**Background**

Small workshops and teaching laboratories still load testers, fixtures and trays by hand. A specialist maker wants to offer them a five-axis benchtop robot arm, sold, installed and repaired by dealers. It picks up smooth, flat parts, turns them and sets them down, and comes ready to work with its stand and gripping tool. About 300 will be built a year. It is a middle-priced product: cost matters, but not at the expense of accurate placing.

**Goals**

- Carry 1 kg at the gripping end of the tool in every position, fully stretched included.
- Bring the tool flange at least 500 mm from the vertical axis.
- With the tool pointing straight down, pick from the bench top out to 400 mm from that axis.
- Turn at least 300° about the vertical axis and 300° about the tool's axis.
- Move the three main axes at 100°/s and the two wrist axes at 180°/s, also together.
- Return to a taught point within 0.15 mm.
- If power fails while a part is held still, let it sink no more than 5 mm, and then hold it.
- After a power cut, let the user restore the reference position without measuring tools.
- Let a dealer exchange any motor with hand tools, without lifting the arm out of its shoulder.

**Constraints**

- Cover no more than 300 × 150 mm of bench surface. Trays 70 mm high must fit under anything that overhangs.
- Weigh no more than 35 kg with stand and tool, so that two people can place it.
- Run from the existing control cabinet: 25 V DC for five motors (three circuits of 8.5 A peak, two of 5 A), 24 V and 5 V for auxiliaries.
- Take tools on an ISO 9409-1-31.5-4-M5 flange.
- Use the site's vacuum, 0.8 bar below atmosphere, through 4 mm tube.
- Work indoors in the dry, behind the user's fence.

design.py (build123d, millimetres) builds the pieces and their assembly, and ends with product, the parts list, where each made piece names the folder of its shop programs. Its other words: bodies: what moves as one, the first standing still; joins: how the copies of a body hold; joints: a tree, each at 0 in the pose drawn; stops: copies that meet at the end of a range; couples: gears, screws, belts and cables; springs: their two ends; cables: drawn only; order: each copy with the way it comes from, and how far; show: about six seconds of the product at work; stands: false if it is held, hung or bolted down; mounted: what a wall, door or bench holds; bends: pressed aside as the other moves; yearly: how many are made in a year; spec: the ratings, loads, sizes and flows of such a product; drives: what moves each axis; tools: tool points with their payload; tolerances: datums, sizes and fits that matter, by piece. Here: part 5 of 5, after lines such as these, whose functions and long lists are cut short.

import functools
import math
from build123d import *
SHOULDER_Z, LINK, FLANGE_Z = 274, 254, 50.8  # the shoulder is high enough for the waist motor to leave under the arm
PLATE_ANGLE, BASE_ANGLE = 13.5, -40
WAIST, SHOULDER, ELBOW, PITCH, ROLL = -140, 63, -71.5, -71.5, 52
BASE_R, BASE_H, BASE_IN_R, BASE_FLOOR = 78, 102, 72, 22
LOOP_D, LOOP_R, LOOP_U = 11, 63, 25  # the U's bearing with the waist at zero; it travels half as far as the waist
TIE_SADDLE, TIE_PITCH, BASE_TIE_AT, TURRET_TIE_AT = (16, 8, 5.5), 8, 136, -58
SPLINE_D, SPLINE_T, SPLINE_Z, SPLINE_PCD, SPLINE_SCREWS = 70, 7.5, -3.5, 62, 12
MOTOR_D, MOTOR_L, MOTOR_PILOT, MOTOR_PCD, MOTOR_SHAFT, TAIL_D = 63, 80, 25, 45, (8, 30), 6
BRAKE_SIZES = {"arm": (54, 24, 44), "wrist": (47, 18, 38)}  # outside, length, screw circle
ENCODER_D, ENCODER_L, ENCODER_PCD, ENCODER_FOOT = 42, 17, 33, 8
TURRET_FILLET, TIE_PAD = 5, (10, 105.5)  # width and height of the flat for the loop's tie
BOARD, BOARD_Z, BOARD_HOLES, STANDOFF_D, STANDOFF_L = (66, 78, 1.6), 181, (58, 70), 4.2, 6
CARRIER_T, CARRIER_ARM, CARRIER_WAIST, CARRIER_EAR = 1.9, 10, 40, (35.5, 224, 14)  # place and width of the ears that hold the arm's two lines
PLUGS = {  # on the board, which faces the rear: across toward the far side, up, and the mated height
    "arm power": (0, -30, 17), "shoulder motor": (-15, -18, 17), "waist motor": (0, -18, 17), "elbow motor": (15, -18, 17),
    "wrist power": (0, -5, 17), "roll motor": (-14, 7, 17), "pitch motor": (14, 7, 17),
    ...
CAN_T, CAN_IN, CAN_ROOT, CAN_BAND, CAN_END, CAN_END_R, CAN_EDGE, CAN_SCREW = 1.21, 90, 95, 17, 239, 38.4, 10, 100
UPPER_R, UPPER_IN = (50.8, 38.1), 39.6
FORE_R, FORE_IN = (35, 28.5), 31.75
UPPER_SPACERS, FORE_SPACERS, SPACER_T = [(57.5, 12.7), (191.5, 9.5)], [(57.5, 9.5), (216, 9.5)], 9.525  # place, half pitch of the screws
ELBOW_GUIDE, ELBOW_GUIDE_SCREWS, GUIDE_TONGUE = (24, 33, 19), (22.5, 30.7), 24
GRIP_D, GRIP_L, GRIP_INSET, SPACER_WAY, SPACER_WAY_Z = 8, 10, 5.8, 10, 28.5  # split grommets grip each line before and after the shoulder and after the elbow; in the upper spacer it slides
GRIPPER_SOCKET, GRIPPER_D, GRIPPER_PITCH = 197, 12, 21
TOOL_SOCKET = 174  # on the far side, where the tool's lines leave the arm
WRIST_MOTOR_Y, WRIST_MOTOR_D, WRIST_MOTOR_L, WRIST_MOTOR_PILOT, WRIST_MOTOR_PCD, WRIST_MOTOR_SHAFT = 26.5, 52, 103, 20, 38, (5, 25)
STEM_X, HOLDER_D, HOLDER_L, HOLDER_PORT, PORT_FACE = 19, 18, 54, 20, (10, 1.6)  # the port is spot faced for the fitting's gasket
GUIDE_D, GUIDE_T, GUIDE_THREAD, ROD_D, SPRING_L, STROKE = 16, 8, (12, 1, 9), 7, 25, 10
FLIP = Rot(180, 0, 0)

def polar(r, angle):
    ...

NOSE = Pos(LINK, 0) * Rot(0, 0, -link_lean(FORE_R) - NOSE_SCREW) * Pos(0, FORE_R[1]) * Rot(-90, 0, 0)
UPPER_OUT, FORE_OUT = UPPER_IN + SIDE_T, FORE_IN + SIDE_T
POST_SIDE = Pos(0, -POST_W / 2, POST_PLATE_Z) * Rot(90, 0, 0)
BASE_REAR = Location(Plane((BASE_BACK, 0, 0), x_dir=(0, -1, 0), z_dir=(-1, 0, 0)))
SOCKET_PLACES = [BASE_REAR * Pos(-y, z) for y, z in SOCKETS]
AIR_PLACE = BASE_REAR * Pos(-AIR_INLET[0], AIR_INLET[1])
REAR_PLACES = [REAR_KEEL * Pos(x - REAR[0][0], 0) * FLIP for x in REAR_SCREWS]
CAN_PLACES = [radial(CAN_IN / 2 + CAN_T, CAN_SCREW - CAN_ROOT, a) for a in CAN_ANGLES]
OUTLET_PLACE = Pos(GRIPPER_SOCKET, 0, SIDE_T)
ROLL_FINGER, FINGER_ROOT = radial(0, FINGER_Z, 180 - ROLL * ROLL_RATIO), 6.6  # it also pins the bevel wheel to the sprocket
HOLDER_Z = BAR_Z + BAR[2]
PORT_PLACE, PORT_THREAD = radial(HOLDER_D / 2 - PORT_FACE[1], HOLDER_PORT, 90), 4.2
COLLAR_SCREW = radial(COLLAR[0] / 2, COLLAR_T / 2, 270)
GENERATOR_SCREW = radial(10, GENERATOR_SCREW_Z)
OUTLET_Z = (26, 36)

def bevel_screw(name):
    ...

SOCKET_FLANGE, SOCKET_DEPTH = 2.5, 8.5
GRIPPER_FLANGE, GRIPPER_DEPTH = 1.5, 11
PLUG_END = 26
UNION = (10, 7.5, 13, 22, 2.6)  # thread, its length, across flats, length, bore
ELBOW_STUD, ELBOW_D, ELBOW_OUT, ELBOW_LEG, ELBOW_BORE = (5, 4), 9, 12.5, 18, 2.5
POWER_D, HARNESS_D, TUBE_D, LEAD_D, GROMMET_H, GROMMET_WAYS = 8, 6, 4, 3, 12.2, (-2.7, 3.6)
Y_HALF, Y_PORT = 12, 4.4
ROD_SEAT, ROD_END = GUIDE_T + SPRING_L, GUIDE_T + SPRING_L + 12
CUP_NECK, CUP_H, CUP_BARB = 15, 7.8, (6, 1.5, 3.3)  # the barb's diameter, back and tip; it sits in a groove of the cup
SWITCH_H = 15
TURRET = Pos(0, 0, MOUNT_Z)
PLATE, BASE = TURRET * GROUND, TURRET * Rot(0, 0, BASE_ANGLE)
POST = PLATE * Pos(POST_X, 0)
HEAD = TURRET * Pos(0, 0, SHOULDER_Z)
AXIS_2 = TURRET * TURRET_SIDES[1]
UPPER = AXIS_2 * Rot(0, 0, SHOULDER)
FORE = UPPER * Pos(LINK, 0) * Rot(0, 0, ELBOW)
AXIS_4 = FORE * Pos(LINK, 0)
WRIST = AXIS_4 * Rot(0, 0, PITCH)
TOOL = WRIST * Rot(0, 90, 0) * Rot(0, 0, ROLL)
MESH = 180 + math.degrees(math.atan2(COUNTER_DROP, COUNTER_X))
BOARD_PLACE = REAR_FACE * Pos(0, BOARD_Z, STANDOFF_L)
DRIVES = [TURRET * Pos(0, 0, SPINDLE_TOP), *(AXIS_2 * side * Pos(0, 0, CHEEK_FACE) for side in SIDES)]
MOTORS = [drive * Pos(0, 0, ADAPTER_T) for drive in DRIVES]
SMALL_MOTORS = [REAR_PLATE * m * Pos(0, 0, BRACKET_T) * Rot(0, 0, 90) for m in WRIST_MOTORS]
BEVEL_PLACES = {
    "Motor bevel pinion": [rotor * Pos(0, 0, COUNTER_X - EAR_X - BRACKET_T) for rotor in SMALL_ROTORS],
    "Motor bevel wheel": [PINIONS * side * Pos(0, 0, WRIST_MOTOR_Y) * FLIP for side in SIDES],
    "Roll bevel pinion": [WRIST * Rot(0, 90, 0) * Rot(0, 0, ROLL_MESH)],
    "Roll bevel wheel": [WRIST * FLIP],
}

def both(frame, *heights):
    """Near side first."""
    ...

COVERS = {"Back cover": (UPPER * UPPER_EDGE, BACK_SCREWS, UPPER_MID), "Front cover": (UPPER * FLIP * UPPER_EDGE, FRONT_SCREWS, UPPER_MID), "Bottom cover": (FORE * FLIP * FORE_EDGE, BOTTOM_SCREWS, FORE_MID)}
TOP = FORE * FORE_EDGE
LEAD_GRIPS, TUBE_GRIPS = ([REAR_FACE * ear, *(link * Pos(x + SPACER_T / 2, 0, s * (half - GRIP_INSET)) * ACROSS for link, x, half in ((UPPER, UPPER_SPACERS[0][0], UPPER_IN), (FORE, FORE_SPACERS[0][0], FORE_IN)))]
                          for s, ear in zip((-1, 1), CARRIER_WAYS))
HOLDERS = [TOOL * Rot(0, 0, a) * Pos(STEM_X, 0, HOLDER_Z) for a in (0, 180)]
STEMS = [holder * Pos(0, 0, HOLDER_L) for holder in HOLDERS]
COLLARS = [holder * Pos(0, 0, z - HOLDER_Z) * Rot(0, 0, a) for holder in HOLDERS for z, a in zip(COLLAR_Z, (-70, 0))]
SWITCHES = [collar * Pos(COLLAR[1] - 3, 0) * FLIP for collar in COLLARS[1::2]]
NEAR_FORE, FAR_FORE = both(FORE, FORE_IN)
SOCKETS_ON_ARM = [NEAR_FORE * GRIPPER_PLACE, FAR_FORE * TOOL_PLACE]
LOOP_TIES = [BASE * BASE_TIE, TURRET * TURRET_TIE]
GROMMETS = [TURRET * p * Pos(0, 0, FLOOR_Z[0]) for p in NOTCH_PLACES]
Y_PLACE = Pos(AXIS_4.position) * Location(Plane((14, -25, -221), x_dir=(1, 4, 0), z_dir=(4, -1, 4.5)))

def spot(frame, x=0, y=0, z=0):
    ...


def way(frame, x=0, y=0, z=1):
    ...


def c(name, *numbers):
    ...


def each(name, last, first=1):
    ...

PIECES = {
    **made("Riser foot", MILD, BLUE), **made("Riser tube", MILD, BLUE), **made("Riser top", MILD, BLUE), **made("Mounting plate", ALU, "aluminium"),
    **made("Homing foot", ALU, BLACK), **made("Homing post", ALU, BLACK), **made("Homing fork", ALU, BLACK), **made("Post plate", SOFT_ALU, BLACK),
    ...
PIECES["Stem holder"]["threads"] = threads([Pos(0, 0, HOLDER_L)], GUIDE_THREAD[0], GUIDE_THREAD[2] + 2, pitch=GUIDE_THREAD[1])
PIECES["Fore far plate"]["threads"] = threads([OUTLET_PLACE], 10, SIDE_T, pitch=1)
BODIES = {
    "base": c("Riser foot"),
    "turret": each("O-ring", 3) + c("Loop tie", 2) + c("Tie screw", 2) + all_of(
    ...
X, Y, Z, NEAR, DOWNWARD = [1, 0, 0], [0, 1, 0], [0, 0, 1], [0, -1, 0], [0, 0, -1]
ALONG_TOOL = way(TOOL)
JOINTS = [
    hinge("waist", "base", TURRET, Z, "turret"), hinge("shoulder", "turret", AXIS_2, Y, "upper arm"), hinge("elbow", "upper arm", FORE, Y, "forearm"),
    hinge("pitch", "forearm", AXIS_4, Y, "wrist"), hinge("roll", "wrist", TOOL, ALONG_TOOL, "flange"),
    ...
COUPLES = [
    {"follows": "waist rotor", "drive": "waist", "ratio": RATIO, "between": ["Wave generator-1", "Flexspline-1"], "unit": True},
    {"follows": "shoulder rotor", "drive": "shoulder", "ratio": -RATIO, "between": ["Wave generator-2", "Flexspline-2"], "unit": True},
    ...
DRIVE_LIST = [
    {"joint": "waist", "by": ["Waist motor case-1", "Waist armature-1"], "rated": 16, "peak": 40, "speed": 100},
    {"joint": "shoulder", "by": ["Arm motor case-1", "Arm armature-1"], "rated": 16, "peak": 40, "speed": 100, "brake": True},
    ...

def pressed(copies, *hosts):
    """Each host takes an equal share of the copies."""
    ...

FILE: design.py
# Locating dowels (m6 in reamed holes), standoffs, seals, encoder hubs and grommets are drawn at the size of their seats, without their oversize
# The screws and the waist locknut take medium thread locker, which also seals those that enter a gear's grease room; cup and hub screws are 12.9, at 4.5 N m.
# Shell, rear cover and encoder screws take none, as it cracks ABS and PC: they are bought with a dry nylon patch.
JOINS = [
    ["Riser tube-1", "Riser foot-1", "weld"], ["Riser top-1", "Riser tube-1", "weld"], ["Homing post-1", "Homing foot-1", "weld"], ["Homing fork-1", "Homing post-1", "weld"],  # MIG and TIG fillets
    *pressed(each("Base dowel", 2), "Mounting plate-1"), *pressed(c("Power grommet") + c("Harness grommet") + each("Bracket dowel", 2), "Turret-1"), *pressed(c("Tool dowel") + c("Bar dowel"), "Tool disc-1"),
    *pressed(c("Anchor dowel") + c("Flange dowel") + each("Hub dowel", 2), "Anchor-1", "Shoulder flange-1", *each("Shoulder hub", 2)), *pressed(each("Elbow dowel", 2), "Elbow shaft-1"),
    *pressed(each("Stop spring", 2), "Base-1"), *pressed(each("Stop post", 2), *each("Stop spring", 2)), *pressed(each("Stop post", 2), "Stop dog-1"),
    *pressed(c("Stop pin") + c("Pitch finger") + c("Roll finger"), "Waist spindle-1", "Fore spacer-2", "Roll sprocket-1"), *pressed(c("Roll finger"), "Roll bevel wheel-1"),
    *pressed(each("Shoulder stop pin", 2), "Turret-1"), *pressed(c("Elbow stop pin", 1, 3, 2, 4), "Upper near plate-1", "Upper far plate-1"), *pressed(each("Wrist stop pin", 4), "Wrist housing-1"),
    *pressed(each("Elbow stop pad", 2), *c("Elbow stop pin", 3, 4)), *pressed(each("Elbow stop plug", 2), "Fore near plate-1", "Fore far plate-1"),
    *[join for name, count in (("Shoulder", 2), ("Wrist", 4)) for join in pressed(each(f"{name} stop pad", count), *each(f"{name} stop pin", count))],
    ["Circlip-1", "Drive shaft-1", "snap"], *pressed(c("Tool plug"), "Gripper socket-2"),
    *pressed(each("Standoff", 4), "Board carrier-1"), *pressed(each("Shaft seal", 3), *each("Motor adapter", 3)),
    *pressed(each("Encoder disc", 5), "Waist armature-1", *each("Arm armature", 2), *each("Wrist armature", 2)),
    *pressed(each("Cheek bearing outer", 2), "Turret-1"), *pressed(c("Sleeve bearing outer"), "Upper far plate-1"), *pressed(c("Tail bearing"), "Shoulder flange-1"),
    *pressed(each("Pitch bearing inner", 2), "Wrist axle-1"), *[[f"Pitch bearing outer-{n}", f"Pitch cap-{n}", "glue"] for n in (1, 2)],
    *pressed(each("Wheel bearing outer", 4), *each("Wrist wheel", 2)), *pressed(each("Counter bearing outer", 4), *each("Wrist pinion", 2)), *pressed(each("Idler bearing outer", 4), *each("Idler sprocket", 2)),
    *pressed(each("Elbow bearing outer", 2), "Upper near plate-1", "Upper far plate-1"), *pressed(each("Sprocket bearing outer", 2), "Roll sprocket-1"),
    *pressed(each("Pitch cap", 2), "Fore near plate-1", "Fore far plate-1"), *pressed(c("Wrist axle"), "Wrist housing-1"), *pressed(each("Counter lug", 2), "Counter pin-1"),
    *[[bush, "Upper spacer-1", "snap"] for bush in each("Cable bush", 2)],
    *[join for name in ("Lead", "Tube") for join in pressed(each(f"{name} grommet", 3), "Board carrier-1", "Shoulder spacer-1", "Fore spacer-1")],
]


# ---------------------------------------------------------------- order of assembly
def put(copies, source=None, travel=60):
    return {"put": [copies] if isinstance(copies, str) else copies, **({"from": source, "travel": travel} if source else {})}


def group(name, *steps):
    return {"group": name, "steps": list(steps)}


def rings(name, n):
    return [f"{name} bearing inner-{n}", f"{name} bearing outer-{n}"]


def against(direction):
    return [-v for v in direction]


def lowered(copies, drop, side):
    """Brought in from the side, then set down."""
    return {"put": copies, "path": [[0, 0, drop], [250 * v for v in side]]}


def into_spacer(copies, link):
    return {"put": copies, "path": [[13 * v for v in way(link, 1, 0, 0)], [60 * v for v in way(link, 0, 1, 0)]]}


def grommets(n):
    return c("Lead grommet", n) + c("Tube grommet", n)


def guide_steps(name, n, first_screw):
    inward = Y if n == 1 else NEAR
    return [put(c(f"{name} guide", n), inward, 100), put(c("Guide screw", first_screw, first_screw + 1), inward, 30)]


def threaded(copy):
    return {"put": [copy], "in_place": "threaded"}


def encoder_steps(n, out):
    return [put(c("Encoder body", n) + c("Encoder disc", n), out, 30), put(each("Encoder screw", 2 * n, 2 * n - 1), out, 30)]


def brake_steps(name, n, out):
    return [put(c(f"{name} body", n) + c(f"{name} disc", n), out), put(each(f"{name} screw", 3 * n, 3 * n - 2), out)]


def stop_steps(name, numbers, out):
    return [put(c(f"{name} stop pin", *numbers), out, 20), put(c(f"{name} stop pad", *numbers), out, 10)]


def elbow_stop_steps(n, out):
    return [put(c("Elbow stop pin", n, n + 2), out, 20), put(c("Elbow stop pad", n), out, 10)]


def socket_steps(n, out):
    return [put(c("Gripper socket", n), out, 20), put(c("Gripper socket screw", 2 * n - 1, 2 * n), out, 20)]


def hub_steps(n, ring, out):
    """Its dowel finds the hole in the arm, and then lines up the cup and its clamp."""
    return [group(f"hub {n}", put(c("Shoulder hub", n)), put(c("Hub dowel", n), out, 40), put(c(ring), against(out), 30)), put(f"@hub {n}", out, 70)]


def drive_steps(n):
    """Cup, toothed ring, then the motor with adapter and wave generator."""
    out, motor = way(DRIVES[n - 1]), c("Waist motor case") + c("Waist armature") if n == 1 else c("Arm motor case", n - 1) + c("Arm armature", n - 1)
    return [put(c("Flexspline", n), out, 280), put(c("Cup clamp", n), out, 280), put(each("Cup screw", 6) if n == 1 else each("Hub screw", 6 * n - 6, 6 * n - 11), out, 280),
            put(c("Circular spline", n), out, 240), put(each("Spline screw", SPLINE_SCREWS * n, SPLINE_SCREWS * (n - 1) + 1), out, 240),
            group(f"motor {n}", put(c("Motor adapter", n)), put(c("O-ring", n), against(out), 20), put(c("Shaft seal", n), out, 20), put(motor, out), put(each("Motor screw", 4 * n, 4 * n - 3), against(out)),
                  put(c("Wave generator", n), against(out)), put(c("Generator screw", n), way(DRIVES[n - 1] * GENERATOR_SCREW)), *(brake_steps("Brake", n - 1, out) if n > 1 else []), *encoder_steps(n, out)),
            put(f"@motor {n}", out, 260), put(each("Adapter screw", 4 * n, 4 * n - 3), out, 260)]


def cluster(hub, bearing, n, spacer=None):
    """A hub with a bearing pressed into each end."""
    out = NEAR if n == 1 else Y
    return [put(c(hub, n)), put(rings(bearing, 2 * n - 1), against(out), 20), *([put(c(spacer, n), out, 30)] if spacer else []), put(rings(bearing, 2 * n), out, 20)]


def sprocket_steps(n, link):
    return [put(c("Key", n), way(link, 1, 0, 0), 20), group(f"sprocket {n}", put(c("Sprocket bush", n)), put(c("Elbow sprocket", n), Y, 20)), put(f"@sprocket {n}", NEAR, 90), put(each("Bush screw", 6 * n, 6 * n - 5), NEAR)]


def bevel_steps(name, screw, n, source):
    return [put(c(name, n), source, 30), put(c(screw, n), way(BEVEL_PLACES[name][n - 1] * bevel_screw(name)), 40)]


def cover_steps(name, first):
    out = way(COVERS[name][0])
    return [put(c(name), out, 40), put(each("Cover screw", first + 5, first), out, 40)]

def stem_steps(n):
    out, collars = ALONG_TOOL, COLLARS[2 * n - 2:2 * n]
    return [group(f"stem {n}", put(c("Stem holder", n)), put(c("Holder collar", 2 * n), out), put(c("Collar screw", 2 * n), way(collars[1] * COLLAR_SCREW), 20),
                  put(c("Stroke switch", n), against(out)), put(c("Switch screw", n), against(out)), put(c("Holder collar", 2 * n - 1), against(out)), put(c("Collar screw", 2 * n - 1), way(collars[0] * COLLAR_SCREW), 20),
                  put(c("Tool fitting", n), way(HOLDERS[n - 1] * PORT_PLACE), 20), put(c("Plunger guide", n) + c("Plunger rod", n) + c("Stem spring", n), out, 30),
                  put(c("Cup fitting", n) + c("Suction cup", n), out, 20)),
            put(f"@stem {n}", out, 30), put(c("Holder screw", n), against(out), 30)]


BACKWARD, OFF_POST = way(BASE * BASE_REAR), way(POST * POST_SIDE)
WRIST_GROUP = group(
    "wrist", put(c("Wrist housing")), put(rings("Roll", 1), ALONG_TOOL, 30), put(c("Roll spacer"), ALONG_TOOL, 30), put(c("Roll shaft spacer"), ALONG_TOOL, 30), put(rings("Roll", 2), ALONG_TOOL, 30), put(c("Roll retainer"), ALONG_TOOL, 20),
    put(each("Retainer screw", 2), ALONG_TOOL, 20), {"put": c("Roll bevel pinion"), "path": [[-2.4 * v for v in ALONG_TOOL], [0, -30, 0]]},
    group("roll shaft", put(c("Roll shaft")), put(c("Roll key"), way(TOOL, 1, 0, 0), 10)), put("@roll shaft", ALONG_TOOL),
    put(c("Pinion washer"), NEAR, 30), put(c("Pinion screw"), against(ALONG_TOOL)),
    *stop_steps("Wrist", (1, 2), NEAR), *stop_steps("Wrist", (3, 4), Y),
    put(c("Wrist axle"), Y), put(c("Pitch sprocket"), Y), put(each("Pitch sprocket screw", 3), Y), put(c("Mesh spacer"), NEAR),
    group("roll sprocket", *cluster("Roll sprocket", "Sprocket", 1, "Sprocket spacer"), put(c("Roll bevel wheel"), Y, 30), put(c("Roll finger"), way(WRIST * FLIP * ROLL_FINGER), 30)), put("@roll sprocket", NEAR), put(c("Axle spacer"), NEAR),
    put(rings("Pitch", 1), NEAR, 20), put(rings("Pitch", 2), Y, 20))
FOREARM_GROUP = group(
    "forearm", put(c("Fore far plate")), put(c("Pitch cap", 2), NEAR, 20), put(c("Elbow stop plug", 2), NEAR, 20), put(c("Air union", 2), Y, 20), *socket_steps(2, Y), put(each("Fore spacer", 2), NEAR, 20), put(each("Forearm screw", 8, 5), Y, 30),
    into_spacer(grommets(3), FORE),
    put(c("Elbow shaft"), NEAR, 30), put(each("Elbow dowel", 2), Y, 30), put(each("Elbow screw", 4), Y, 30), *guide_steps("Elbow", 2, 7),
    group("pitch idler", *cluster("Idler sprocket", "Idler", 2, "Idler spacer")), put("@pitch idler", NEAR, 90), *sprocket_steps(2, FORE),
    group("roll idler", *cluster("Idler sprocket", "Idler", 1, "Idler spacer")), put("@roll idler", NEAR), put(c("Elbow spacer"), NEAR),
    WRIST_GROUP, put("@wrist", NEAR, 90), put(c("Pitch finger"), way(FORE, -1, 0, 0), 30), threaded("Fore wrist chain-2"), threaded("Fore wrist chain-1"),
    group("fore near side", put(c("Fore near plate")), put(c("Pitch cap", 1), Y, 20), put(c("Elbow stop plug", 1), Y, 20), *guide_steps("Elbow", 1, 5), *socket_steps(1, NEAR)),
    put("@fore near side", NEAR, 40), put(each("Forearm screw", 4), NEAR, 30),
    put(c("Elbow guard"), way(TOP * Rot(0, -35, 0)), 60), put(c("Top cover"), way(TOP, 1, 0, 0.05), 290), put(each("Cover screw", 22, 19), way(TOP), 30), put(c("Cover screw", 23, 24), way(FORE * NOSE), 30),
    put(each("Tube clip", 2), way(TOP), 30), put(each("Clip screw", 2), way(TOP), 30))
ARM_GROUP = group(
    "arm", put(c("Upper far plate")), put(rings("Sleeve", 1), NEAR, 20), put(each("Sleeve washer", 2), NEAR, 20), put(each("Sleeve screw", 2), NEAR, 20),
    put(rings("Elbow", 2), NEAR, 20), *elbow_stop_steps(2, NEAR), put(c("Shoulder spacer") + c("Upper spacer"), NEAR, 20), put(each("Upper arm screw", 8, 5), Y, 30),
    into_spacer(grommets(2), UPPER), into_spacer(each("Cable bush", 2), UPPER),
    put(c("Drive shaft"), NEAR, 30), *guide_steps("Shoulder", 2, 3), group("pitch wheel", *cluster("Wrist wheel", "Wheel", 2, "Wheel spacer")), put("@pitch wheel", NEAR, 90), *sprocket_steps(1, UPPER),
    group("roll wheel", *cluster("Wrist wheel", "Wheel", 1, "Wheel spacer")), put("@roll wheel", NEAR), put(c("Circlip"), NEAR, 20),
    put(c("Shim"), NEAR, 90), FOREARM_GROUP, put("@forearm", NEAR, 120), put(c("Elbow spring"), NEAR, 20), threaded("Upper wrist chain-2"), threaded("Elbow chain-1"), threaded("Upper wrist chain-1"),
    put(c("Guard slide"), NEAR, 90), group("tail", put(c("Shoulder flange")), put(c("Tail bearing"), Y, 20), put(c("Flange dowel"), NEAR, 20)),
    group("upper near side", put(c("Upper near plate")), put(rings("Elbow", 1), Y, 20), *elbow_stop_steps(1, Y), put("@tail", Y, 20), *guide_steps("Shoulder", 1, 1)),
    put("@upper near side", NEAR, 30), put(each("Upper arm screw", 4), NEAR, 30))
WRIST_DRIVE_GROUP = group(
    "wrist drive", put(c("Motor bracket")),
    group("countershaft", put(c("Counter lug", 2)), put(c("Counter pin"), NEAR, 20), put(c("Short pin spacer", 2), NEAR, 90),
          group("pitch pinion", *cluster("Wrist pinion", "Counter", 2, "Pinion spacer"), *bevel_steps("Motor bevel wheel", "Bevel wheel screw", 2, NEAR)), put("@pitch pinion", NEAR, 90), put(c("Long pin spacer"), NEAR),
          group("roll pinion", *cluster("Wrist pinion", "Counter", 1, "Pinion spacer"), *bevel_steps("Motor bevel wheel", "Bevel wheel screw", 1, Y)), put("@roll pinion", NEAR), put(c("Short pin spacer", 1), NEAR), put(c("Counter lug", 1), NEAR, 20)),
    put("@countershaft", against(X), 30), put(each("Lug screw", 4), X, 30),
    *[step for n in (1, 2) for step in (
        group(f"wrist motor {n}", put(c("Wrist motor case", n) + c("Wrist armature", n)), *bevel_steps("Motor bevel pinion", "Pinion set screw", n, against(X)), *brake_steps("Wrist brake", n, X), *encoder_steps(n + 3, X)), put(f"@wrist motor {n}", X))],
    put(each("Wrist motor screw", 4), against(X), 90), put(c("Cover stay"), X, 130), put(each("Stay screw", 2), against(X), 60),
    put(c("Gear guard"), Z, 30), put(each("Gear guard screw", 2), Z, 30))
ORDER = [
    put(c("Riser foot")), put(c("Riser tube"), Z), put(c("Riser top"), Z), put(c("Mounting plate"), Z), put(each("Plate screw", 4), Z), put(each("Base dowel", 2), Z),
    group("waist", put(c("Base")), put(rings("Waist", 2), DOWNWARD, 90), put(c("Waist spacer"), DOWNWARD, 90), put(c("Spindle spacer"), DOWNWARD, 90), put(rings("Waist", 1), DOWNWARD),
          put(each("Stop spring", 2), Z, 80), group("dog", put(c("Stop dog")), put(each("Stop post", 2), DOWNWARD, 20)), put("@dog", Z, 80),
          {"put": c("Loop tie"), "path": [[0, 0, 20], [25 * v for v in way(LOOP_TIES[0], 1, -0.2, 0)], [0, 0, 80]]}, put(c("Tie screw"), Z, 100),
          put(c("Signal socket") + c("Power socket"), BACKWARD, 30), put(each("Socket screw", 8), BACKWARD, 30), put(c("Air union", 1), BACKWARD, 30),
          # Here the harness is laid in and tied to the base; its other end is tied under the turret before that is lowered.
          put(c("Glide deck"), Z, 40), put(each("Deck screw", 3), Z, 40),
          group("turret", put(c("Turret")), put(rings("Cheek", 1), NEAR), put(rings("Cheek", 2), Y),
                put(c("Waist spindle"), DOWNWARD, 30), put(each("Spindle screw", 6), DOWNWARD, 90), put(c("Stop pin"), DOWNWARD, 70), put(c("Loop tie", 2), DOWNWARD, 100), put(c("Tie screw", 2), DOWNWARD, 100)),
          put("@turret", Z, 110), put(c("Waist locknut"), DOWNWARD), put(c("Waist shim"), DOWNWARD, 30),
          group("anchor", put(c("Anchor")), put(c("Anchor dowel"), Z, 20)), put("@anchor", DOWNWARD, 70), put(each("Anchor screw", 6), DOWNWARD, 30)),
    put("@waist", Z, 30), *[lowered(c(name, n), drop, way(BASE, x, y, 0)) for name, drop, x in (("Rear base bolt", 102, -1), ("Front base bolt", 67, 1)) for n, y in ((1, -1), (2, 1))], *drive_steps(1), put(c("Power grommet") + c("Harness grommet"), Z, 30),
    *[step for n, out in ((1, NEAR), (2, Y)) for step in (put(c("Shoulder stop pin", n), out), put(c("Shoulder stop pad", n), against(out), 10))],
    group("buffer", put(c("Buffer bracket")), put(c("Buffer"), Z, 30), put(each("Buffer screw", 2), Z, 40)), put("@buffer", against(X), 40), put(c("Carrier screw", 1, 2), against(X), 30),
    group("board", put(c("Board carrier")), put(grommets(1), X, 20), put(each("Standoff", 4), against(X), 20), put(c("Junction board"), X, 20), put(each("Board screw", 4), X, 20)), put("@board", X, 60), put(each("Carrier screw", 6, 3), X, 60),
    ARM_GROUP, put("@arm", way(UPPER, 1, 0, 0), 140), *hub_steps(1, "Hub shim", NEAR), *hub_steps(2, "Hub spring", Y), *drive_steps(2), *drive_steps(3),
    put(each("Bracket shim", 2), X, 30), WRIST_DRIVE_GROUP, {"put": ["@wrist drive"], "path": [[3 * v for v in way(AXIS_2 * Rot(0, 0, MESH), 1, 0, 0)], [120, 0, 0]]}, put(each("Bracket dowel", 2), X, 160), put(each("Bracket screw", 4), X, 160),
    # Here the leads are threaded up the open links and plugged into the board, and the chains are tensioned.
    *cover_steps("Back cover", 1), *cover_steps("Front cover", 7), *cover_steps("Bottom cover", 13),
    put(c("Rear cover"), X, 130), put(each("Rear cover screw", 2), way(HEAD * REAR_PLACES[0]), 30), put(c("Motor can", 1), NEAR, 160), put(c("Motor can", 2), Y, 160),
    *[put(c("Can screw", n), way(place), 30) for n, place in enumerate([can * p for can in both(AXIS_2, CAN_ROOT) for p in CAN_PLACES], 1)],
    put(c("Near shell"), NEAR, 260), put(c("Far shell"), Y, 260), put(c("Shell screw", 1, 2), NEAR, 30), put(c("Shell screw", 3, 4), Y, 30),
    group("tool", put(c("Tool bar")), *stem_steps(1), *stem_steps(2)),
    group("tool disc", put(c("Tool disc")), put(c("Tool dowel"), against(ALONG_TOOL), 20), put(c("Bar dowel"), ALONG_TOOL, 20)), put("@tool disc", ALONG_TOOL, 30), put(each("Tool screw", 4), ALONG_TOOL, 30), put("@tool", ALONG_TOOL, 30), put(c("Bar screw"), ALONG_TOOL, 150), put(c("Y union"), DOWNWARD, 30), put(c("Tool plug"), Y, 20),
    group("homing post", put(c("Homing foot")), put(c("Homing post"), Z), put(c("Homing fork"), Z), put(c("Post plate"), OFF_POST, 20), put(each("Post plate screw", 4), OFF_POST, 20)),
    lowered(["@homing post"], 2, way(PLATE, 1, 0, 0)), *[lowered(c(name, n, n + 2), 28, way(PLATE, 0, s, 0)) for name in ("Post washer", "Post bolt") for n, s in ((1, -1), (2, 1))],
]

# ---------------------------------------------------------------- cables and air
def on(body, frame, *points):
    return [(body, (frame * Pos(*point)).position) for point in points]


def cable(d, finish, *stretches, start=None, end=None):
    """A smooth run through the points; start and end are the directions at its terminals."""
    run = [point for stretch in stretches for point in stretch]
    legs = [(b - a).normalized() for (_, a), (_, b) in zip(run, run[1:])]
    headings = [Vector(start or legs[0]), *(a + b for a, b in zip(legs, legs[1:])), Vector(end or legs[-1])]
    return {"d": d, "finish": finish, "through": [[body, [round(v, 2) for v in p], [round(v, 3) for v in h.normalized()]] for (body, p), h in zip(run, headings)]}


def plug(name):
    x, y, height = PLUGS[name]
    return on("turret", BOARD_PLACE, (x, y, BOARD[2] + 0.5), (x, y, BOARD[2] + height))


def in_turret(*points, side=1):
    """Heights count from 20 above the base's foot."""
    return on("turret", TURRET, *[(x, side * y, z + 20) for x, y, z in points])


def round_waist(body, *points):
    """Radius, bearing and height about the waist axis."""
    return on(body, TURRET, *[(*polar(r, angle), z) for r, angle, z in points])


def waist_loop():
    """From the base's tie down to the floor and along it, up in a U, and back to the turret's tie."""
    low, high = BASE_FLOOR + LOOP_D / 2, TIE_PAD[1] - TIE_SADDLE[2] - LOOP_D / 2
    start, turn, count = BASE_ANGLE + BASE_TIE_AT, BASE_ANGLE + LOOP_U + WAIST / 2, 14
    floor = [(LOOP_R, start + (turn - start) * k / count, low + TIE_SADDLE[2] * math.cos(math.pi / 2 * min((k - 1) / 4, 1)) ** 2) for k in range(1, count)]
    u = [(LOOP_R, turn - math.degrees(x / LOOP_R), (low + high) / 2 + z) for x, z in (polar((high - low) / 2, a) for a in range(-90, 91, 15))]
    tied = [on(body, tie, *[(x, 0, TIE_SADDLE[2] + LOOP_D / 2) for x in (-TIE_PITCH / 2, TIE_PITCH / 2)]) for body, tie in zip(("base", "turret"), LOOP_TIES)]
    return cable(LOOP_D, JACKET, tied[0], round_waist("base", *floor, *u[:7]), round_waist("turret", *u[7:], (LOOP_R, (turn + TURRET_TIE_AT) / 2, high)), tied[1][::-1])


def sleeve_end(n, y, z):
    """Where a line leaves the loop's sleeve, on the base (0) or the turret (1); y and z beside its middle."""
    return on(("base", "turret")[n], LOOP_TIES[n], (-TIE_PITCH / 2, y, TIE_SADDLE[2] + LOOP_D / 2 + z))


def through_floor(n, x):
    return on("turret", GROMMETS[n], *[(x, 0, z) for z in (0.5, 5, GROMMET_H - 1, GROMMET_H + 2, GROMMET_H + 22)])


def side_leads(name, n, s):
    """Motor, brake and encoder of the shoulder or elbow: out behind the cheek, then side by side through the notch into the can."""
    trunk = lambda k: in_turret((46, 54.4 - 0.8 * k, 196.6 + 0.6 * k), (48.5, 66.2 - 0.9 * k, 209 + 0.1 * k), (52, 69.5 - k, 226), (51.5, 71 - 0.9 * k, 243 + 0.3 * k), (45.8, 83, 254 + k), (42, 95, 254 + k), (42, 110, 254 + k), side=s)
    motor, edge, (brake_d, brake_l, _) = MOTORS[n], -MOTOR_D / 2, BRAKE_SIZES["arm"]
    return [cable(MOTOR_LEAD_D, RED, plug(f"{name} motor"), in_turret((64.5, 19, 146), (61, 31, 156), (53, 44, 172), (48.5, 51, 184), side=s), trunk(-ABREAST),
                  on("turret", motor, (edge - 5, s * -1.5, 15), (edge - 3, 0, OUTLET_Z[0])), end=way(motor)),
            cable(LEAD_D, GREY, plug(f"{name} brake"), in_turret((59.5, 30.5, 144.5), (58, 39, 149), (50, 45, 159), (45.5, 48, 172), (44.5, 50, 185), side=s), trunk(0),
                  on("turret", motor, (edge - 8, s * 4, 16), (edge - 3.5, s * 8, 36), (edge - 2.5, s * 7, 76), (-brake_d / 2, s * 2, MOTOR_L + brake_l / 2))),
            cable(LEAD_D, JACKET, plug(f"{name} encoder"), in_turret((58, 25, 181), (59, 34, 185), (52, 43, 191), side=s), trunk(ABREAST),
                  on("turret", motor, (edge - 6.5, s * 8.5, 16), (edge - 2, s * 13, 36), (edge - 1, s * 12, 76), (-brake_d / 2 - 2.5, s * 8, MOTOR_L + brake_l), (-ENCODER_D / 2, s * 2, MOTOR_L + brake_l + 12)))]


def wrist_leads(name, n, s):
    motor, edge, (brake_d, brake_l, _) = SMALL_MOTORS[n], -WRIST_MOTOR_D / 2, BRAKE_SIZES["wrist"]
    return [cable(MOTOR_LEAD_D, RED, plug(f"{name} motor"), in_turret((66, 16, 171), (76, 22, 187), (92, 26, 198), side=s), on("turret", motor, (edge - 3, 0, OUTLET_Z[0])), end=X),
            cable(LEAD_D, GREY, plug(f"{name} brake"), in_turret((58, 28, 171), (65, 31, 185), (82, 34, 198), (120, 36, 203), (188, 33, 200), side=s), on("turret", motor, (-brake_d / 2, 0, WRIST_MOTOR_L + brake_l / 2))),
            cable(LEAD_D, JACKET, plug(f"{name} encoder"), in_turret((57, 17, 189), (67, 17, 195), (82, 16, 200), (120, 16, 203), (205, 19, 203), side=s),
                  on("turret", motor, (-ENCODER_D / 2, 0, WRIST_MOTOR_L + brake_l + ENCODER_L / 2)))]


def up_the_arm(s, end):
    """From the carrier's ear to a socket or union at x = end. The bow under the shoulder draws up to the drum as the arm rises.
    The line lies on the elbow's drum, and the loop between the upper spacers gives and takes the 48 mm that it needs there."""
    shoulder, upper, fore, drum = CARRIER_EAR[0], UPPER_IN - GRIP_INSET, FORE_IN - GRIP_INSET, ELBOW_GUIDE[2] + TUBE_D / 2 + 0.2
    (x, y), r = SLACK_LOOP
    loop = [(x + u, y + v, s * (upper + 1 - 0.7 * k)) for k in range(9) for u, v in [polar(r, 45 * k - 90)]]
    on_drum = lambda x, *angles: [(x + u, v, s * SPACER_WAY_Z) for angle in angles for u, v in [polar(drum, angle)]]
    grips = LEAD_GRIPS if s < 0 else TUBE_GRIPS
    return (on("turret", grips[0], (0, 0, 2), (0, 0, -GRIP_L / 2), (0, 0, -GRIP_L - 0.5)) + on("turret", AXIS_2, *[(*polar(r, a), s * shoulder) for r, a in ((50, -100), (45, -68), (44, -34))])
            + on("upper arm", UPPER, (20, -39, s * shoulder), (34, -23, s * shoulder), (39.5, -9.5, s * (upper + 1)), (45.5, -2.3, s * (upper + 0.3))) + on("upper arm", grips[1], (0, 0, -GRIP_L - 0.5), (0, 0, -GRIP_L / 2), (0, 0, 2))
            + on("upper arm", UPPER, (88, -8, s * upper), *loop, (150, -10, s * SPACER_WAY_Z), *[(UPPER_SPACERS[1][0] + k, 0, s * SPACER_WAY_Z) for k in (-12, 0, 7)], (222, 10, s * SPACER_WAY_Z), *on_drum(LINK, 111, 82))
            + on("forearm", FORE, *on_drum(0, 124, 95, 66), (27, 11.5, s * SPACER_WAY_Z), (43, 2.5, s * (SPACER_WAY_Z - 1))) + on("forearm", grips[2], (0, 0, -GRIP_L - 0.5), (0, 0, -GRIP_L / 2), (0, 0, 2))
            + on("forearm", FORE, (110, -4, s * fore), (end - 32, -4, s * 14), (end - 12, -3, s * 13.5)))


def socket_leads():
    """From the board to the near socket, and on to the far one. The board's plug is 7 x 3.2, and passes the ways."""
    near, far = (on("forearm", socket, (0, 0, -GRIPPER_DEPTH)) for socket in SOCKETS_ON_ARM)
    return [cable(LEAD_D, GREY, plug("gripper"), in_turret((56.5, 11.5, 195.6), (60, 19, 198), (58, 28, 201.5), (50, 34, 203.8), side=-1), up_the_arm(-1, GRIPPER_SOCKET), near, end=NEAR),
            cable(LEAD_D, GREY, near, on("forearm", FORE, (GRIPPER_SOCKET - 3, 4, -12), (TOOL_SOCKET + 3, 4, 10)), far, start=Y, end=Y)]


def below_wrist(body, *points):
    return on(body, Pos(AXIS_4.position), *points)


def coil():
    """The spiral air hose that hangs behind the forearm."""
    spine = Edge.make_spline([p for _, p in below_wrist("forearm", *COIL_SPINE)])
    count = 6 * COIL_TURNS
    for k in range(count + 1):
        plane = Plane(spine.position_at(k / count), x_dir=spine.tangent_at(k / count).cross(Vector(1, 0, 0)), z_dir=spine.tangent_at(k / count))
        yield "forearm", plane.from_local_coords((*polar(COIL_R, COIL_START + 60 * k), 0))


def tie_places(n):
    """On the loop of one stem's air tube: z along it, x toward the lead."""
    run = [Vector(p) for p in TOOL_LOOPS[n] + TOOL_BENDS[n][:1]]
    headings = [(b - a).normalized() + (c - b).normalized() for a, b, c in zip(run, run[1:], run[2:])]
    return [Pos(AXIS_4.position) * Location(Plane(p, x_dir=along.cross(Vector(0, 2 * n - 1, 0)).cross(along), z_dir=along)) for p, along in zip(run[1:], headings)]


def line_tie(place):
    """A nylon tie round tube and lead, with the stub of its tail."""
    r, shift = (TUBE_D + TIE_D) / 2, WIRE_ASIDE + (WIRE_D - TUBE_D) / 2
    band = [(x + shift * (x > 0), y, 0) for angle in range(75, 436, 45) for x, y in [polar(r, angle)]]
    return cable(TIE_D, WHITE, on("forearm", place, *band, (shift, 2 * r, 0)))


def tool_lines(n):
    """The air tube and the switch's two-core lead of one stem."""
    port, loop = HOLDERS[n] * PORT_PLACE, below_wrist("forearm", *TOOL_LOOPS[n])
    foot = [(body, p + Vector(1, 5 * (2 * n - 1), 0)) for body, p in below_wrist("forearm", WIRE_FEET[n]) + loop[:1]]
    beside = foot + [point for tie in tie_places(n) for point in on("forearm", tie, (WIRE_ASIDE, 0, 0))]
    home = below_wrist("forearm", (63 + 2 * n, 79, -12)) + on("forearm", SOCKETS_ON_ARM[1], (2 * n + 2, -5, PLUG_END + 12), (1.6 * n - 0.8, 0, PLUG_END))
    return [cable(TUBE_D, GREEN, on("forearm", Y_PLACE, ((2 * n - 1) * Y_PORT, 0, Y_HALF)), loop, below_wrist("flange", *TOOL_BENDS[n]), on("flange", port, (ELBOW_LEG + 4, 0, ELBOW_OUT), (ELBOW_LEG, 0, ELBOW_OUT)), start=way(Y_PLACE), end=way(port, -1, 0, 0)),
            cable(WIRE_D, JACKET, on("flange", SWITCHES[n], (2, 4, SWITCH_H), (2.5, 5, SWITCH_H + 5)), below_wrist("flange", *WIRE_BENDS[n]), beside[::-1],
                  below_wrist("forearm", *[(x + 2 * n, y, z) for x, y, z in COIL_SPINE[::-1]]), home, end=NEAR)]


MOTOR_LEAD_D, WIRE_D, ABREAST = 4, 1.6, 3.6
WIRE_ASIDE, TIE_D = 3, 2  # a switch's lead is tied beside its air tube
SLACK_LOOP = ((118, 3), 21)  # middle and radius, 17.5 folded to 25 straight
JACKET, GREY, RED, GREEN, WHITE = "black rubber", "#77797a plastic", "#8c2a22 plastic", "#2c5639 plastic", "white plastic"
COIL_R, COIL_START, COIL_TURNS, COIL_SPINE = 12, 90, 32, [(56, 70, -30), (47, 63, -88), (41, 65, -140), (41, 62, -192), (38, 42, -228), (28, 4, -240)]
COIL = list(coil())
# Each air tube is over 300 long; with the tool pitched fully up, its fitting is 287 from the Y union.
TOOL_LOOPS = [[(40, -33, -190), (63, -23, -141), (67, -22, -90)], [(44, -23, -195), (68, -13, -177), (91, -2, -137), (87, -15, -84)]]
TOOL_BENDS = [[(52, -35, -57), (18, -37, -51), (-10, -33, -47), (-28, -22, -43), (-35, -9, -43), (-36.5, 0, -47)], [(73, -35, -54), (52, -47, -41), (30, -45, -38), (19, -32, -40), (18, -16, -45), (18, -6.5, -55)]]
WIRE_FEET = [(30, -18, -232), (34, -16, -226)]
WIRE_BENDS = [[(-27, -33, -70), (2, -31, -64), (36, -23, -69)], [(22, 20, -76), (48, 5, -74)]]

# Rails, all from the cabinet through the base's two sockets, each fused there; no mains enters the arm. The cabinet's stop button opens the contactor in the 25 V rail and drops the brakes.
#   25 V, 8.5 A peak each: three amplifiers -> power socket and harness -> board J1 -> J3 waist, J4 shoulder, J5 elbow motor (1.3 mm2 pairs, 10 A plugs)
#   25 V, 5 A peak each: two amplifiers -> power socket and harness -> J16 -> J6 roll, J7 pitch motor (0.5 mm2 pairs)
#   24 V, 0.85 A: brake output -> power harness -> J16 -> J8 shoulder, J9 elbow, J17 roll and J18 pitch brake, each with a two-way 36 V suppressor across it.
#     The stop opens this rail on its DC side; the coils' current then dies against 40 V, and the brakes close in about 15 ms, in which the tool sinks under 1 mm
#   5 V, 0.25 A: axis cards' encoder inputs (A, B, index) -> signal harness -> J2 -> J10 to J14, the five encoders
#   24 V, 0.2 A: two inputs -> signal harness -> J2 -> J15 -> near socket -> far socket -> tool plug -> the two stroke switches
# The harness is loose, fine-stranded ETFE cores: twelve for power (six of 1.9 mm, six of 1.3) and twenty of 0.9 for signals. With the air tube they fill two thirds of the loop's braided sleeve,
# whose U is 33 mm in radius: three times the sleeve, 17 times the thickest core. At both ties they part into sleeves of their own. The power sleeve ends at J1, and its thin cores go on to J16.
# Vacuum, 0.8 bar, switched by a valve outside the arm that stays open without power: base union -> tube -> forearm union -> coil -> Y union -> holders -> hollow rods -> two cups of 39 N each
CABLES = [
    cable(POWER_D, GREY, on("base", BASE * SOCKET_PLACES[1], (0, 0, -SOCKET_DEPTH)), round_waist("base", (66.5, 111, 37)), sleeve_end(0, 1.5, 0)),
    cable(HARNESS_D, JACKET, on("base", BASE * SOCKET_PLACES[0], (0, 0, -SOCKET_DEPTH)), round_waist("base", (63, 153, 38), (59.5, 138, 33), (59, 118, 31)), sleeve_end(0, -2, -1.5)),
    cable(TUBE_D, JACKET, on("base", BASE * AIR_PLACE, (0, 0, -UNION[1])), round_waist("base", (66.3, 162.3, 66.3), (61, 153, 56.5), (59, 136, 45), (59, 118, 37.5)), sleeve_end(0, -2, 2.5)),
    waist_loop(),
    cable(POWER_D, GREY, sleeve_end(1, -1.5, 0), round_waist("turret", (66, -45, 92.5), (64.5, -35.5, 96.5)), through_floor(0, 0),
          in_turret((57.5, -29, 126), (63, -18, 130), (66, -6, 131)), plug("arm power")[::-1]),
    cable(MOTOR_LEAD_D, GREY, plug("arm power"), in_turret((66, 1, 132), (69.5, 1, 138), (69.5, 0, 149), (66, 0, 155)), plug("wrist power")[::-1]),
    cable(HARNESS_D, JACKET, sleeve_end(1, 2, 1.5), round_waist("turret", (59.8, -42, 89), (60, -22, 87), (60, 0, 86), (60, 16, 88), (60.5, 27, 96)), through_floor(1, GROMMET_WAYS[0]),
          in_turret((56, 28, 126), (65, 15, 133), (68.5, 7.5, 145), (68.5, 6, 160), (66, 2, 173), (59, 0, 179.5)), plug("signal")[::-1]),
    cable(MOTOR_LEAD_D, RED, plug("waist motor"), in_turret((63.5, -5, 141), (63.5, -15, 137.5), (58, -29, 137), (48, -39, 139), (35, -37, 142)),
          round_waist("turret", (37, -66, 162), (35, -98, 159), (35, -132, 153), (35, -166, 145)), on("turret", MOTORS[0], (-MOTOR_D / 2 - 3, 0, OUTLET_Z[1])), end=DOWNWARD),
    cable(LEAD_D, JACKET, plug("waist encoder"), in_turret((59, 0, 192), (58, 0, 202), (47, 0, 207), (35, 0, 204), (29, 0, 193), (28.5, 0, 181), (27, 0, 173), (ENCODER_D / 2, 0, 168))),
    *side_leads("shoulder", 1, -1), *side_leads("elbow", 2, 1), *wrist_leads("roll", 0, -1), *wrist_leads("pitch", 1, 1),
    *socket_leads(),
    cable(TUBE_D, JACKET, sleeve_end(1, -1, 3.3), round_waist("turret", (65, -42, 86), (66, -22, 85.5), (66, 0, 87), (66.5, 17, 89), (67, 27.5, 96)), through_floor(1, GROMMET_WAYS[1]),
          in_turret((55, 36, 129), (48.5, 37.5, 145), (47, 37.5, 163), (50, 35.5, 177), (52.3, 34, 189), (49.3, 34.7, 198.8)), up_the_arm(1, GRIPPER_SOCKET), on("forearm", FORE, (GRIPPER_SOCKET, 0, FORE_OUT - UNION[1])), end=Y),
    cable(TUBE_D, JACKET, on("forearm", FAR_FORE * OUTLET_PLACE, (0, 0, UNION[3]), (3, -7, UNION[3] + 14)), COIL,
          below_wrist("forearm", (4, -6, -248), (-2, -16, -244)), on("forearm", Y_PLACE, (0, 0, -Y_HALF)), start=Y, end=way(Y_PLACE)),
    *tool_lines(0), *tool_lines(1), *map(line_tie, tie_places(0) + tie_places(1)),
]

product = {
    "name": "Five-axis benchtop robot arm with chain drives, on its plate with homing fork and suction tool",
    "yearly": 300,
    "pieces": PIECES, "bodies": BODIES, "joins": JOINS, "joints": JOINTS, "couples": COUPLES, "drives": DRIVE_LIST, "order": ORDER,
    "stops": [{"joint": f"stem {n}", "at": end, "between": [f"Plunger rod-{n}", f"{other}-{n}"]} for n in (1, 2) for end, other in ((0, "Plunger guide"), (STROKE, "Stem holder"))],
    "springs": [{"copy": f"Stem spring-{n}", "from": ["flange", spot(stem, z=GUIDE_T)], "to": [f"stem {n}", spot(stem, z=ROD_SEAT)]} for n, stem in enumerate(STEMS, 1)],
    "bends": [["Elbow guard-1", "Back cover-1"], ["Elbow guard-1", "Guard slide-1"]],
    "tools": [{"on": "Tool bar-1", "at": spot(TOOL, z=HOLDER_Z + HOLDER_L + ROD_END + CUP_NECK + CUP_H), "payload_kg": 1}],
    "cables": CABLES,
    # The elbow's dowel holes are reamed through plate and flange at once, with the two screwed together; they then stay a pair.
    "tolerances": {"together": [["Fore far plate", "Elbow shaft"]]},
    "stands": False, "mounted": ["Riser foot-1"],
    "show": [{"move": {"shoulder": -34, "elbow": 12, "pitch": 12}, "seconds": 1.1}, {"move": {"shoulder": 18, "elbow": -8, "pitch": -20}, "seconds": 1},
             {"move": {"waist": 100, "roll": -190, "pitch": 50}, "seconds": 1.6}, {"move": {"shoulder": -30, "elbow": 11, "pitch": 9}, "seconds": 1.1},
             {"move": {"waist": 0, "shoulder": 0, "elbow": 0, "pitch": 0, "roll": 0}, "seconds": 1.6}],
    "spec": {"grams": 27600, "volts": 25, "mates": [["Roll shaft-1", "PCD 31.5"]],
             "flows": [{"of": "air", "bar": 0.8, "in": spot(holder * PORT_PLACE, ELBOW_LEG - 2, 0, ELBOW_OUT), "out": spot(stem, z=ROD_END + CUP_NECK + 2), "bore": 2} for holder, stem in zip(HOLDERS, STEMS)]},
}
